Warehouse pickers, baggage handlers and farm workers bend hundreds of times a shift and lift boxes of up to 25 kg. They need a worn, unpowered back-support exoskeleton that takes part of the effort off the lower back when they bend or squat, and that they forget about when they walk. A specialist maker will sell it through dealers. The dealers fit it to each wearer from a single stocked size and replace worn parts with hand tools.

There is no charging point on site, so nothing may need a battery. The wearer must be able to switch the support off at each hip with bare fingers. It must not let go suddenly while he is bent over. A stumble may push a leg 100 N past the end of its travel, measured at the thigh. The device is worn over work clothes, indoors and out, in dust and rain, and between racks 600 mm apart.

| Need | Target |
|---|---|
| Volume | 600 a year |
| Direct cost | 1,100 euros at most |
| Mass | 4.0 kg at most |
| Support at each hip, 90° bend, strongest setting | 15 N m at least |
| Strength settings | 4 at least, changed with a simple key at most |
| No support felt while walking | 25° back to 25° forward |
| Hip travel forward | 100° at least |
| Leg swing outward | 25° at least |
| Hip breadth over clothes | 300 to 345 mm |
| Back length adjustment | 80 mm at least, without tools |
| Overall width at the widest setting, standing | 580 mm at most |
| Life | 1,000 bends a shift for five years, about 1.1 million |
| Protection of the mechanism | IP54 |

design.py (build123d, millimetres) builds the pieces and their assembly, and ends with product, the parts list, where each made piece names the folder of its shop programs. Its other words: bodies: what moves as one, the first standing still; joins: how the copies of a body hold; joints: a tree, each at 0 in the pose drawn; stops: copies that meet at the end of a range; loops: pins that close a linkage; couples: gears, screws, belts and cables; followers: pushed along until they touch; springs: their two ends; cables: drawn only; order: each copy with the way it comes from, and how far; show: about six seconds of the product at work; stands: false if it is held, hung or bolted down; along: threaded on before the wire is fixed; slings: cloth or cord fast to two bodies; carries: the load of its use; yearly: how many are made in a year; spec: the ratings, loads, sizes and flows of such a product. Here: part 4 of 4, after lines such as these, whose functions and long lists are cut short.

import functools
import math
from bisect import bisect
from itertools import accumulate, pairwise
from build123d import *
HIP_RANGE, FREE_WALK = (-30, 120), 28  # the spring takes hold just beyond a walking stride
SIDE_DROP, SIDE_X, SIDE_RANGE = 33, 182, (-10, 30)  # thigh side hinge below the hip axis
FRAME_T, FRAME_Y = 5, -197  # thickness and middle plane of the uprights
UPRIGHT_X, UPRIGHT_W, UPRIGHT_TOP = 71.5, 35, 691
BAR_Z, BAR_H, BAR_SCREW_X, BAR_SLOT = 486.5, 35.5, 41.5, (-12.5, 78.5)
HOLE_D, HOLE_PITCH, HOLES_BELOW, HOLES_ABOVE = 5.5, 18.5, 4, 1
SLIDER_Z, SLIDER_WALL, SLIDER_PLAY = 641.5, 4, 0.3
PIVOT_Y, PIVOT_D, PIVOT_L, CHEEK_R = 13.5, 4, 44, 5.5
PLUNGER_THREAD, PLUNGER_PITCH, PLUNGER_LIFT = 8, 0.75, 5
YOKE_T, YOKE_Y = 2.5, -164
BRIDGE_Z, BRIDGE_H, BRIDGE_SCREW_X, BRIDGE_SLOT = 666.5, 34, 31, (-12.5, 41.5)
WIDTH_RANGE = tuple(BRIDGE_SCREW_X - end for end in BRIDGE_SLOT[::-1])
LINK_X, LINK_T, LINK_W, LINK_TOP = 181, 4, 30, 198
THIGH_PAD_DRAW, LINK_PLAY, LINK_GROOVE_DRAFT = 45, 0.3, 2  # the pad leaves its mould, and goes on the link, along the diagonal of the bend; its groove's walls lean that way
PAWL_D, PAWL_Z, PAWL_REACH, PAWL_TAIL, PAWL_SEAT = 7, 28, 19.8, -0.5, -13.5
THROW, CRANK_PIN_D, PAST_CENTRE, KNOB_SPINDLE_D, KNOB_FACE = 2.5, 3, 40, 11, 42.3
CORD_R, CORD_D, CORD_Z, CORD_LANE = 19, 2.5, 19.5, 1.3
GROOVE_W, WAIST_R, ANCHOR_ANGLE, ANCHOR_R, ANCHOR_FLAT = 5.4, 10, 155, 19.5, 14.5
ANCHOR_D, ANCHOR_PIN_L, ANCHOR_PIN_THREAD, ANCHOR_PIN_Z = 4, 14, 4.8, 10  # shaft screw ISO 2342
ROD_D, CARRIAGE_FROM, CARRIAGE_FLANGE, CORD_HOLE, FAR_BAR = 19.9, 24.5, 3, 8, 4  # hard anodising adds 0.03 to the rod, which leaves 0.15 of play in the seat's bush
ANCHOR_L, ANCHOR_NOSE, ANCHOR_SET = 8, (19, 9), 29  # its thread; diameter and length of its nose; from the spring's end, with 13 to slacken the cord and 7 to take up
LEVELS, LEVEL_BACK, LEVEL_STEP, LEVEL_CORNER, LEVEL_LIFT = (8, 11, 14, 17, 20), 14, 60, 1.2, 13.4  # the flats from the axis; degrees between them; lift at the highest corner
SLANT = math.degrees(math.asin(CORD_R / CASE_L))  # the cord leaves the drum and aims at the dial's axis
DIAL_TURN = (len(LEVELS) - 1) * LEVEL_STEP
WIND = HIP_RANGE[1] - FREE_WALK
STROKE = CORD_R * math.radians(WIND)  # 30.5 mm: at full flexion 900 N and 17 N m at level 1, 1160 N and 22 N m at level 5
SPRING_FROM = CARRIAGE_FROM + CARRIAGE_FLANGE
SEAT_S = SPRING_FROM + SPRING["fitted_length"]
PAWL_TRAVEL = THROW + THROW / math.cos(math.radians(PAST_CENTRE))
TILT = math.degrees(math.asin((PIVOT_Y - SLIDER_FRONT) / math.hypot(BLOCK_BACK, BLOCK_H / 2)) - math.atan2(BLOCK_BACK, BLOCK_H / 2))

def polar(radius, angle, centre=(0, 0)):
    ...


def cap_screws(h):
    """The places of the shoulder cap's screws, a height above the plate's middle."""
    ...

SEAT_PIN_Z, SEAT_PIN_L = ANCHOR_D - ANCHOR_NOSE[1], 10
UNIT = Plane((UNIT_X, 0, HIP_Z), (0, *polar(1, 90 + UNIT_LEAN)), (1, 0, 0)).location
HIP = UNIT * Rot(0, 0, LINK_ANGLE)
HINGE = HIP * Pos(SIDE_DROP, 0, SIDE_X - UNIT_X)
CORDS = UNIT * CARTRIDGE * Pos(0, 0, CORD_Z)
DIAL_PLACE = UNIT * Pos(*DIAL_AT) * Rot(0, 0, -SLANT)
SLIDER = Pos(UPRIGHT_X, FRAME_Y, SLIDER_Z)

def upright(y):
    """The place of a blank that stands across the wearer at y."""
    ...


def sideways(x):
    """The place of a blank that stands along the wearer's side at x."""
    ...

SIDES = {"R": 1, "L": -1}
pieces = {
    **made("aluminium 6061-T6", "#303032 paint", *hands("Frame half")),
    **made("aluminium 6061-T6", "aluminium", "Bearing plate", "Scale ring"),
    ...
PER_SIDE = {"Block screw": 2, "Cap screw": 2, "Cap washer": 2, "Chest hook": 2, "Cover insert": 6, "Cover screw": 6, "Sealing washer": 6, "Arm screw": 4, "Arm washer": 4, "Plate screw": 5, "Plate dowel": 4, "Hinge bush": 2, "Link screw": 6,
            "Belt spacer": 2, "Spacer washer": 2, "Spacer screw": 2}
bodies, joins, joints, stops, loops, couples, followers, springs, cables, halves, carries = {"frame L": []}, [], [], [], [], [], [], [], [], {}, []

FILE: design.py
for side, hand in SIDES.items():

    def of(*names):
        """This side's copies of those pieces."""
        return [f"{n} {side}-1" if f"{n} {side}" in pieces else f"{n}-{k + 1 + (hand < 0) * PER_SIDE.get(n, 1)}" for n in names for k in range(PER_SIDE.get(n, 1))]

    def spot(place, *p):
        x, y, z = (place * Pos(*p)).position
        return [hand * x, y, z]

    def way(place, *p):
        return [b - a for a, b in zip(spot(place, 0, 0, 0), spot(place, *p))]

    def join(how, first, *others):
        joins.extend([a, b, how] for a in of(first) for b in of(*others))

    def put(name, direction=None, travel=40, **more):
        return {"put": [f"@{name[1:]} {side}"] if name[0] == "@" else of(*name.split(" + ")), **({"from": direction, "travel": travel} if direction else {}), **more}

    def threaded(name):
        return put(name, in_place="threaded")  # soft pieces are laid on or threaded through, then stitched

    def strung(name, strap):
        return put(name, along=of(strap)[0])

    def group(name, *steps):
        return {"group": f"{name} {side}", "steps": list(steps)}

    out, inward, along, across = [hand, 0, 0], [-hand, 0, 0], way(CORDS, 1, 0, 0), way(CORDS, 0, 1, 0)
    up, down, back, front, off_cap = [0, 0, 1], [0, 0, -1], [0, -1, 0], [0, 1, 0], way(upright(YOKE_Y) * cap_screws(0)[0], 0, 0, 1)
    frame, slider, yoke, plunger, hip, thigh, cam, seat, carriage, dial, knob, pawl = (f"{n} {side}" for n in ("frame", "slider", "yoke", "plunger", "hub", "thigh", "cord cam", "spring seat", "carriage", "dial", "knob", "pawl"))
    bodies[frame] = of("Frame half", "Housing", "Cover", "Gasket", "Cover insert", "Sealing washer", "Cover screw", "Arm washer", "Arm screw", "Main outer ring", "Plate outer ring", "Stop pin", "Stop buffer", "Buffer washer", "Buffer screw",
                       "Bearing plate", "Plate screw", "Plate dowel", "Plate seal", "Scale ring", "Ring seal", "Belt spacer", "Spacer washer", "Spacer screw", "Hip plate", "Hip bolster", "Belt sleeve", "Hip pad", "Main spring")
    bodies[slider] = of("Slider", "Plunger insert", "Plunger body", "Pivot pin")
    bodies[plunger] = of("Plunger knob")
    bodies[yoke] = of("Pivot block", "Block screw", "Shoulder plate", "Back pad", "Chest panel", "Chest pad", "Shoulder cap", "Cap washer", "Cap screw", "Cap band", "Top strap", "Top adjuster", "Top lock",
                      "Side strap", "Side hook tape", "Side loop tape", "Loop tape", "Chest hook")
    bodies[hip] = of("Hub", "Main inner ring", "Plate inner ring", "Pawl pin", "Hip arm", "Hub screw", "Hinge bush")
    bodies[thigh] = of("Thigh bracket", "Hinge pin", "Link screw", "Thigh link", "Thigh pad", "Link pocket", "Inner cuff", "Cuff hook tape", "Cuff loop tape", "Cuff tab", "Cuff adjuster", "Outer cuff", "Cuff socket", "Cuff plug")
    bodies[cam] = of("Cord cam", "Cam bush", "Anchor pin")
    bodies[seat] = of("Spring seat", "Seat bush", "Cord anchor", "Seat pin")
    bodies[carriage] = of("Carriage", "Cam shoe", "Spring guide")
    bodies[dial] = of("Level dial", "Level cam", "Dial seal")
    bodies[knob] = of("Switch knob", "Crank pin", "Knob seal")
    bodies[pawl] = of("Pawl", "Pawl spring")

    join("press", "Housing", "Main outer ring", "Stop pin", "Plate dowel")
    join("press", "Hub", "Main inner ring", "Plate inner ring", "Pawl pin")
    join("press", "Cord cam", "Cam bush")
    join("press", "Carriage", "Spring guide", "Cam shoe")
    join("press", "Spring seat", "Seat bush")
    join("press", "Cord anchor", "Seat pin")
    join("press", "Switch knob", "Crank pin")
    join("press", "Cover", "Cover insert")  # inserts are knurled and melted in
    join("press", "Slider", "Plunger insert", "Pivot pin")
    join("press", "Hip arm", "Hinge bush")
    join("press", "Thigh bracket", "Hinge pin")
    join("glue", "Housing", "Gasket")
    join("glue", "Bearing plate", "Plate seal")
    join("glue", "Scale ring", "Ring seal")
    join("glue", "Chest panel", "Chest pad")
    # Pads, sleeve and pocket hold by hook-and-loop tape that is glued to the hard pieces; they peel off for washing and bare the screws behind them
    join("glue", "Shoulder plate", "Back pad")
    join("glue", "Hip plate", "Hip pad", "Hip bolster", "Belt sleeve")
    join("glue", "Thigh pad", "Thigh link", "Link pocket")
    join("sew", "Shoulder cap", "Top strap", "Cap band")  # the band is stitched along one edge, and lifts to bare the screws
    join("sew", "Chest panel", "Side strap", "Loop tape", "Top lock")
    join("sew", "Side strap", "Side hook tape", "Side loop tape")
    join("tie", "Side loop tape", "Shoulder plate")
    join("snap", "Loop tape", "Chest hook")
    join("sew", "Link pocket", "Inner cuff", "Cuff tab")
    join("sew", "Inner cuff", "Cuff hook tape", "Cuff loop tape", "Outer cuff")
    join("sew", "Cuff tab", "Cuff adjuster")
    join("clamp", "Top strap", "Top adjuster", "Top lock")
    join("sew", "Outer cuff", "Cuff socket")
    join("clamp", "Outer cuff", "Cuff plug")

    other = "L" if hand > 0 else "R"
    hip_axis = {"at": spot(UNIT, 0, 0, CORD_Z), "axis": [1, 0, 0]}
    joints += [
        {"name": f"hip {side}", "type": "hinge", "on": frame, "moves": hip, **hip_axis, "range": list(HIP_RANGE), "holds_by": "hand"},
        {"name": f"side {side}", "type": "hinge", "on": hip, "moves": thigh, "at": spot(HINGE, 0, 0, 0), "axis": [0, -hand, 0], "range": list(SIDE_RANGE), "holds_by": "hand", "after": {f"side {other}": 12}},
        {"name": f"wind {side}", "type": "hinge", "on": frame, "moves": cam, **hip_axis, "range": [0, WIND]},
        {"name": f"stroke {side}", "type": "slide", "on": frame, "moves": seat, "at": spot(CORDS, SEAT_S, 0, 0), "axis": [-a for a in along], "range": [0, STROKE]},
        {"name": f"level {side}", "type": "hinge", "on": frame, "moves": dial, "at": spot(DIAL_PLACE, 0, 0, CORD_Z), "axis": out, "range": [0, DIAL_TURN], "holds_by": of("Level cam", "Cam shoe")},
        {"name": f"preload {side}", "type": "slide", "on": frame, "moves": carriage, "at": spot(CORDS, SEAT_S, 0, 0), "axis": along, "range": [0, LEVEL_LIFT]},
        {"name": f"switch {side}", "type": "hinge", "on": hip, "moves": knob, "at": spot(UNIT, 0, 0, KNOB_FACE), "axis": out, "range": [0, 180], "holds_by": of("Crank pin", "Pawl")},
        {"name": f"pawl {side}", "type": "slide", "on": hip, "moves": pawl, "at": spot(HIP, 10, 0, PAWL_Z), "axis": up, "range": [0, PAWL_TRAVEL]},
        {"name": f"index {side}", "type": "slide", "on": slider, "moves": plunger, "at": spot(SLIDER, 0, -10, 0), "axis": back, "range": [0, PLUNGER_LIFT], "holds_by": of("Plunger knob", "Plunger body")},
        {"name": f"height {side}", "type": "slide", "on": frame, "moves": slider, "at": spot(SLIDER, 0, 0, 0), "axis": up, "range": [-HOLES_BELOW * HOLE_PITCH, HOLES_ABOVE * HOLE_PITCH], "comes_out": True,
         "after": {f"index {s}": PLUNGER_LIFT for s in SIDES}, "holds_by": of("Plunger knob", "Frame half")},
    ]
    stops += [{"joint": f"hip {side}", "at": end, "between": of("Hip arm", "Stop buffer")} for end in HIP_RANGE]
    stops += [{"joint": f"side {side}", "at": end, "between": of("Hip arm", "Thigh bracket")} for end in SIDE_RANGE]
    stops += [{"joint": f"switch {side}", "at": end, "between": of("Crank pin", "Pawl")} for end in (0, 180)]
    stops += [{"joint": f"level {side}", "at": end, "between": of("Level dial", "Scale ring")} for end in (0, DIAL_TURN)]
    stops += [{"joint": f"wind {side}", "at": 0, "between": of("Cord cam", "Stop pin")}]
    followers += [{"joint": f"pawl {side}", "between": of("Pawl", "Crank pin"), "toward": -1}]
    followers += [{"joint": f"wind {side}", "between": of("Cord cam", "Pawl"), "toward": -1}, {"joint": f"preload {side}", "between": of("Cam shoe", "Level cam"), "toward": -1}]
    couples += [{"follows": f"stroke {side}", "drive": f"wind {side}", "ratio": STROKE / WIND, "cable": True}]
    springs += [{"copy": of("Main spring")[0], "from": [carriage, spot(CORDS, SPRING_FROM, 0, 0)], "to": [seat, spot(CORDS, SEAT_S, 0, 0)]},
                {"copy": of("Pawl spring")[0], "from": [hip, spot(HIP, PAWL_SEAT, 0, PAWL_Z)], "to": [pawl, spot(HIP, PAWL_TAIL, 0, PAWL_Z)]}]
    # The cord is a loop of heat-set polyethylene yarn, laid endless like a bowstring, without a splice. Its two legs run from the anchor pin round the cam and through the carriage to the seat pin; nothing is electric
    for lane in (-CORD_LANE, CORD_LANE):
        wrap = [[cam, spot(UNIT, *polar(r, a), CORD_Z + lane), way(UNIT, *polar(1, heading), 0)] for r, a, heading in ((ANCHOR_R - 1, ANCHOR_ANGLE - 11, ANCHOR_ANGLE - 98), (CORD_R, 108, 18), (CORD_R, 90 - SLANT, -SLANT))]
        run = [[body, spot(CORDS, s, 0, lane), along] for body, s in ((frame, 6), (carriage, CARRIAGE_FROM), (seat, SEAT_S - ANCHOR_SET + SEAT_PIN_Z - ANCHOR_D + 0.5))]
        cables.append({"d": CORD_D, "finish": "#d8d2b8 plastic", "through": wrap + run})
    carries += [{"on": of("Thigh link"), "newtons": 110, "way": front}]  # 22 N m at the cuff and a tenth more; as worn, hip plates and harness take it back

    halves[side] = [
        put("Housing"), put("Main outer ring + Main inner ring", out), put("Stop pin", out, 25), put("Plate dowel", out, 15),
        group("cam", put("Cord cam"), put("Cam bush", inward)), put("@cam", out),
        group("hub", put("Hub"), put("Pawl spring", down), put("Pawl", down), put("Pawl pin", [0, -hand, 0], 15)), put("@hub", out, 50), put("Plate outer ring + Plate inner ring", out, 15),
        # The seat pin goes through one end of the cord on the bench, and the other end is led out through the carriage's flange
        group("anchor", put("Cord anchor"), put("Seat pin", inward, 15)), group("seat", put("Spring seat"), put("Seat bush", along, 20)),
        group("cartridge", put("Carriage"), put("Spring guide", along, 175), put("@anchor", across, 30), put("Main spring", along, 175), put("@seat", along, 90),
              put("Cam shoe", path=[[-5 * a for a in along], [30 * a for a in across]]), put("Level cam", across)),
        # The anchor pin takes the cord while it is slack; then the spring seat is screwed up, and the scale ring goes on over it
        put("@cartridge", out), put("Anchor pin", out, 25), group("dial", put("Level dial"), put("Dial seal", out, 15)), put("@dial", out, 55), put("Scale ring", out),
        put("Bearing plate", out, 25), put("Plate screw", out),
        group("knob", put("Switch knob"), put("Crank pin", inward, 15), put("Knob seal", inward, 15)), put("Plate seal", out, 15), put("@knob", out, 20), put("Ring seal", out, 15), put("Gasket", out),
        group("cover", put("Cover"), put("Cover insert", inward, 10)), put("@cover", out), put("Sealing washer", inward), put("Cover screw", inward),
        put("Stop buffer", inward, 15), put("Buffer washer", inward, 10), put("Buffer screw", inward, 15),
        group("leg", put("Hip arm"), {**put("Hinge bush", back, 15), "put": of("Hinge bush")[:1]}, {**put("Hinge bush", front, 15), "put": of("Hinge bush")[1:]},
              put("Thigh bracket", down, 20), put("Hinge pin", way(HINGE, 0, hand, 0)), put("Thigh link", inward, 10), put("Link screw", inward, 15),
              put("Thigh pad", way(sideways(LINK_X) * Rot(0, THIGH_PAD_DRAW, 0), 0, 0, -1), 25), threaded("Link pocket"), threaded("Cuff tab"), strung("Cuff adjuster", "Cuff tab"),
              threaded("Inner cuff"), threaded("Cuff loop tape"), threaded("Cuff hook tape"), threaded("Outer cuff"), strung("Cuff socket + Cuff plug", "Outer cuff")),
        put("@leg", inward, 15), put("Hub screw", inward, 25), put("Frame half", inward, 15), put("Arm washer", inward, 10), put("Arm screw", inward, 20), put("Belt spacer", inward, 15),
    ]
    halves["pads " + side] = [  # the tab is stitched round its bar on the bench
        group("hip plate", put("Hip plate"), {"put": ["Belt tab-1" if hand > 0 else "Front belt-1"], "in_place": "threaded"}, put("Hip bolster", out, 15), put("Belt sleeve", out, 15)),
        put("@hip plate", inward, 25), put("Spacer washer", inward, 10), put("Spacer screw", inward, 30), put("Hip pad", inward, 15)]
    halves["harness " + side] = [
        group("harness", put("Shoulder plate"), put("Pivot block", back, 15), put("Block screw", front, 20), put("Back pad", front, 30), put("Shoulder cap", off_cap, 15),
              put("Cap washer", off_cap, 10), put("Cap screw", off_cap, 15), put("Cap band", off_cap, 15), threaded("Top strap"), strung("Top adjuster", "Top strap"), strung("Top lock", "Top strap"),
              threaded("Chest panel"), put("Chest pad", [0, -0.7071, -0.7071], 20), threaded("Side strap"), threaded("Side loop tape"), threaded("Side hook tape"), threaded("Loop tape"), put("Chest hook", path=[[8 * hand, 0, 0], [0, 20, 0]])),
        group("slider", put("Slider"), put("Plunger insert", back, 15)), put("@slider", up, 80), put("Plunger body + Plunger knob", back, 20), put("@harness", front, 30), put("Pivot pin", out, 50)]
    halves["width " + side] = [step for k, kind in ((0, "Frame"), (2, "Bridge")) for step in (
        put(f"{kind} nut", [0, hand, 0], 15), {"put": [f"Width washer-{k + 1 + (hand < 0)}"], "from": [0, -hand, 0], "travel": 5}, put(f"{kind} screw", [0, -hand, 0], 15))]

# Each width screw stays with the tongue whose hole it sits in
for body, kind, k in (("frame", "Frame", 0), ("yoke", "Bridge", 2)):
    for n, side in ((1, "L"), (2, "R")):
        bodies[f"{body} {side}"] += [f"{kind} nut-{n}", f"{kind} screw-{n}", f"Width washer-{k + n}"]
bodies["frame L"] += ["Rear belt-1", "Belt hook tape-1", "Belt hook tape-2", "Belt loop tape-1", "Front belt-1", "Belt adjuster-1", "Belt keeper-1"]
bodies["frame R"] += ["Belt tab-1", "Buckle flap-1", "Belt socket-1", "Belt plug-1"]
bodies["yoke L"] += ["Chest strap-1", "Chest strap-2", "Chest adjuster-1", "Chest adjuster-2"]
joins += [["Belt tab-1", "Hip plate-1", "sew"], ["Belt tab-1", "Belt plug-1", "sew"], ["Front belt-1", "Belt adjuster-1", "clamp"]]
joins += [["Front belt-1", "Belt keeper-1", "sew"], ["Belt tab-1", "Buckle flap-1", "sew"]]
joins += [["Front belt-1", "Belt socket-1", "clamp"]] + [[f"Chest strap-{n}", f"Chest adjuster-{n}", "clamp"] for n in (1, 2)]
joins += [["Rear belt-1", tape, "sew"] for tape in ("Belt hook tape-1", "Belt hook tape-2", "Belt loop tape-1")]  # the tapes close its two loops, which are captive on the hip plates' bars
joins += [[f"Chest strap-{n}", f"Chest hook-{k}", "tie"] for n in (1, 2) for k in (n, n + 2)]  # the hooks come out of their loops to open the vest
PIVOT_AT = [-UPRIGHT_X, FRAME_Y + PIVOT_Y, SLIDER_Z]
joints += [
    # The width is set with the frame screws and the bridge screws slackened; the wearer's back, not a hand, moves the tilt
    {"name": "width", "type": "slide", "on": "frame L", "moves": "frame R", "at": [0, FRAME_Y, BAR_Z], "axis": [1, 0, 0], "range": list(WIDTH_RANGE), "after": {"side R": 5, "side L": 5}, "holds_by": ["Width washer-1", "Frame half R-1"]},
    {"name": "tilt", "type": "hinge", "on": "slider L", "moves": "yoke L", "at": PIVOT_AT, "axis": [1, 0, 0], "range": [-TILT, TILT], "holds_by": "hand"},
    {"name": "bridge", "type": "slide", "on": "yoke L", "moves": "yoke R", "at": [0, YOKE_Y, BRIDGE_Z], "axis": [1, 0, 0], "range": list(WIDTH_RANGE)},
]
stops += [{"joint": "tilt", "at": end, "between": ["Pivot block L-1", "Slider-2"]} for end in (-TILT, TILT)]
loops += [{"between": ["slider R", "yoke R"], "at": [UPRIGHT_X, *PIVOT_AT[1:]], "axis": [1, 0, 0]}]
for depth in ("frame R", "slider", "yoke L", "yoke R", "plunger", "hub", "cord", "spring", "dial", "carriage", "thigh", "knob", "pawl")[::-1]:
    joints.sort(key=lambda joint: not joint["moves"].startswith(depth))


def threaded_on(*copies):
    return [{"put": [copy], "in_place": "threaded"} for copy in copies]


def both(value, *names):
    return {f"{name} {side}": value for name in names for side in SIDES}


product = {
    "name": "Passive back-support exoskeleton",
    "yearly": 600,
    "pieces": pieces, "bodies": bodies, "joins": joins, "joints": joints, "stops": stops, "loops": loops, "couples": couples, "followers": followers, "springs": springs, "cables": cables,
    "slings": [["Rear belt-1", "frame L", "frame R"], ["Belt loop tape-1", "frame L", "frame R"], ["Front belt-1", "frame L", "frame R"], ["Chest strap-1", "yoke L", "yoke R"], ["Chest strap-2", "yoke L", "yoke R"]],
    "order": [
        *halves["L"], {"group": "right half", "steps": halves["R"]}, {"put": ["@right half"], "from": [1, 0, 0], "travel": 130}, *halves["width R"][:3], *halves["width L"][:3],
        *halves["pads R"], *halves["pads L"], *threaded_on("Belt keeper-1"), {"put": ["Belt adjuster-1"], "along": "Front belt-1"}, {"put": ["Belt socket-1", "Belt plug-1"], "along": "Front belt-1"},
        *threaded_on("Buckle flap-1", "Rear belt-1", "Belt loop tape-1", "Belt hook tape-1", "Belt hook tape-2"),
        *halves["harness R"], *halves["harness L"], *halves["width R"][3:], *halves["width L"][3:], *threaded_on("Chest strap-1", "Chest strap-2"),
        *({"put": [f"Chest adjuster-{n}"], "along": f"Chest strap-{n}"} for n in (1, 2)),
    ],
    "show": [
        {"move": both(PLUNGER_LIFT, "index"), "seconds": 0.2}, {"move": {"height L": -2 * HOLE_PITCH, "width": 15}, "seconds": 0.8},  # fitted to the wearer
        {"move": {**both(0, "index"), **both(DIAL_TURN, "level")}, "seconds": 0.7},  # set to level 5
        {"move": {"hip R": 24, "hip L": -20}, "seconds": 0.5}, {"move": {"hip R": -20, "hip L": 24}, "seconds": 0.7}, {"move": both(0, "hip"), "seconds": 0.4},  # walking is free
        {"move": {**both(100, "hip"), **both(18, "side"), "tilt": -6}, "seconds": 1.6}, {"move": {**both(0, "hip", "side"), "tilt": 0}, "seconds": 1.3},  # a squat loads the springs, and they lift
        {"move": both(180, "switch"), "seconds": 0.4},  # switched off
    ],
    "carries": carries,
    "stands": False,  # it is worn
    "spec": {"grams": 4000, "size": [478, None, 820], "ip": 54},
}
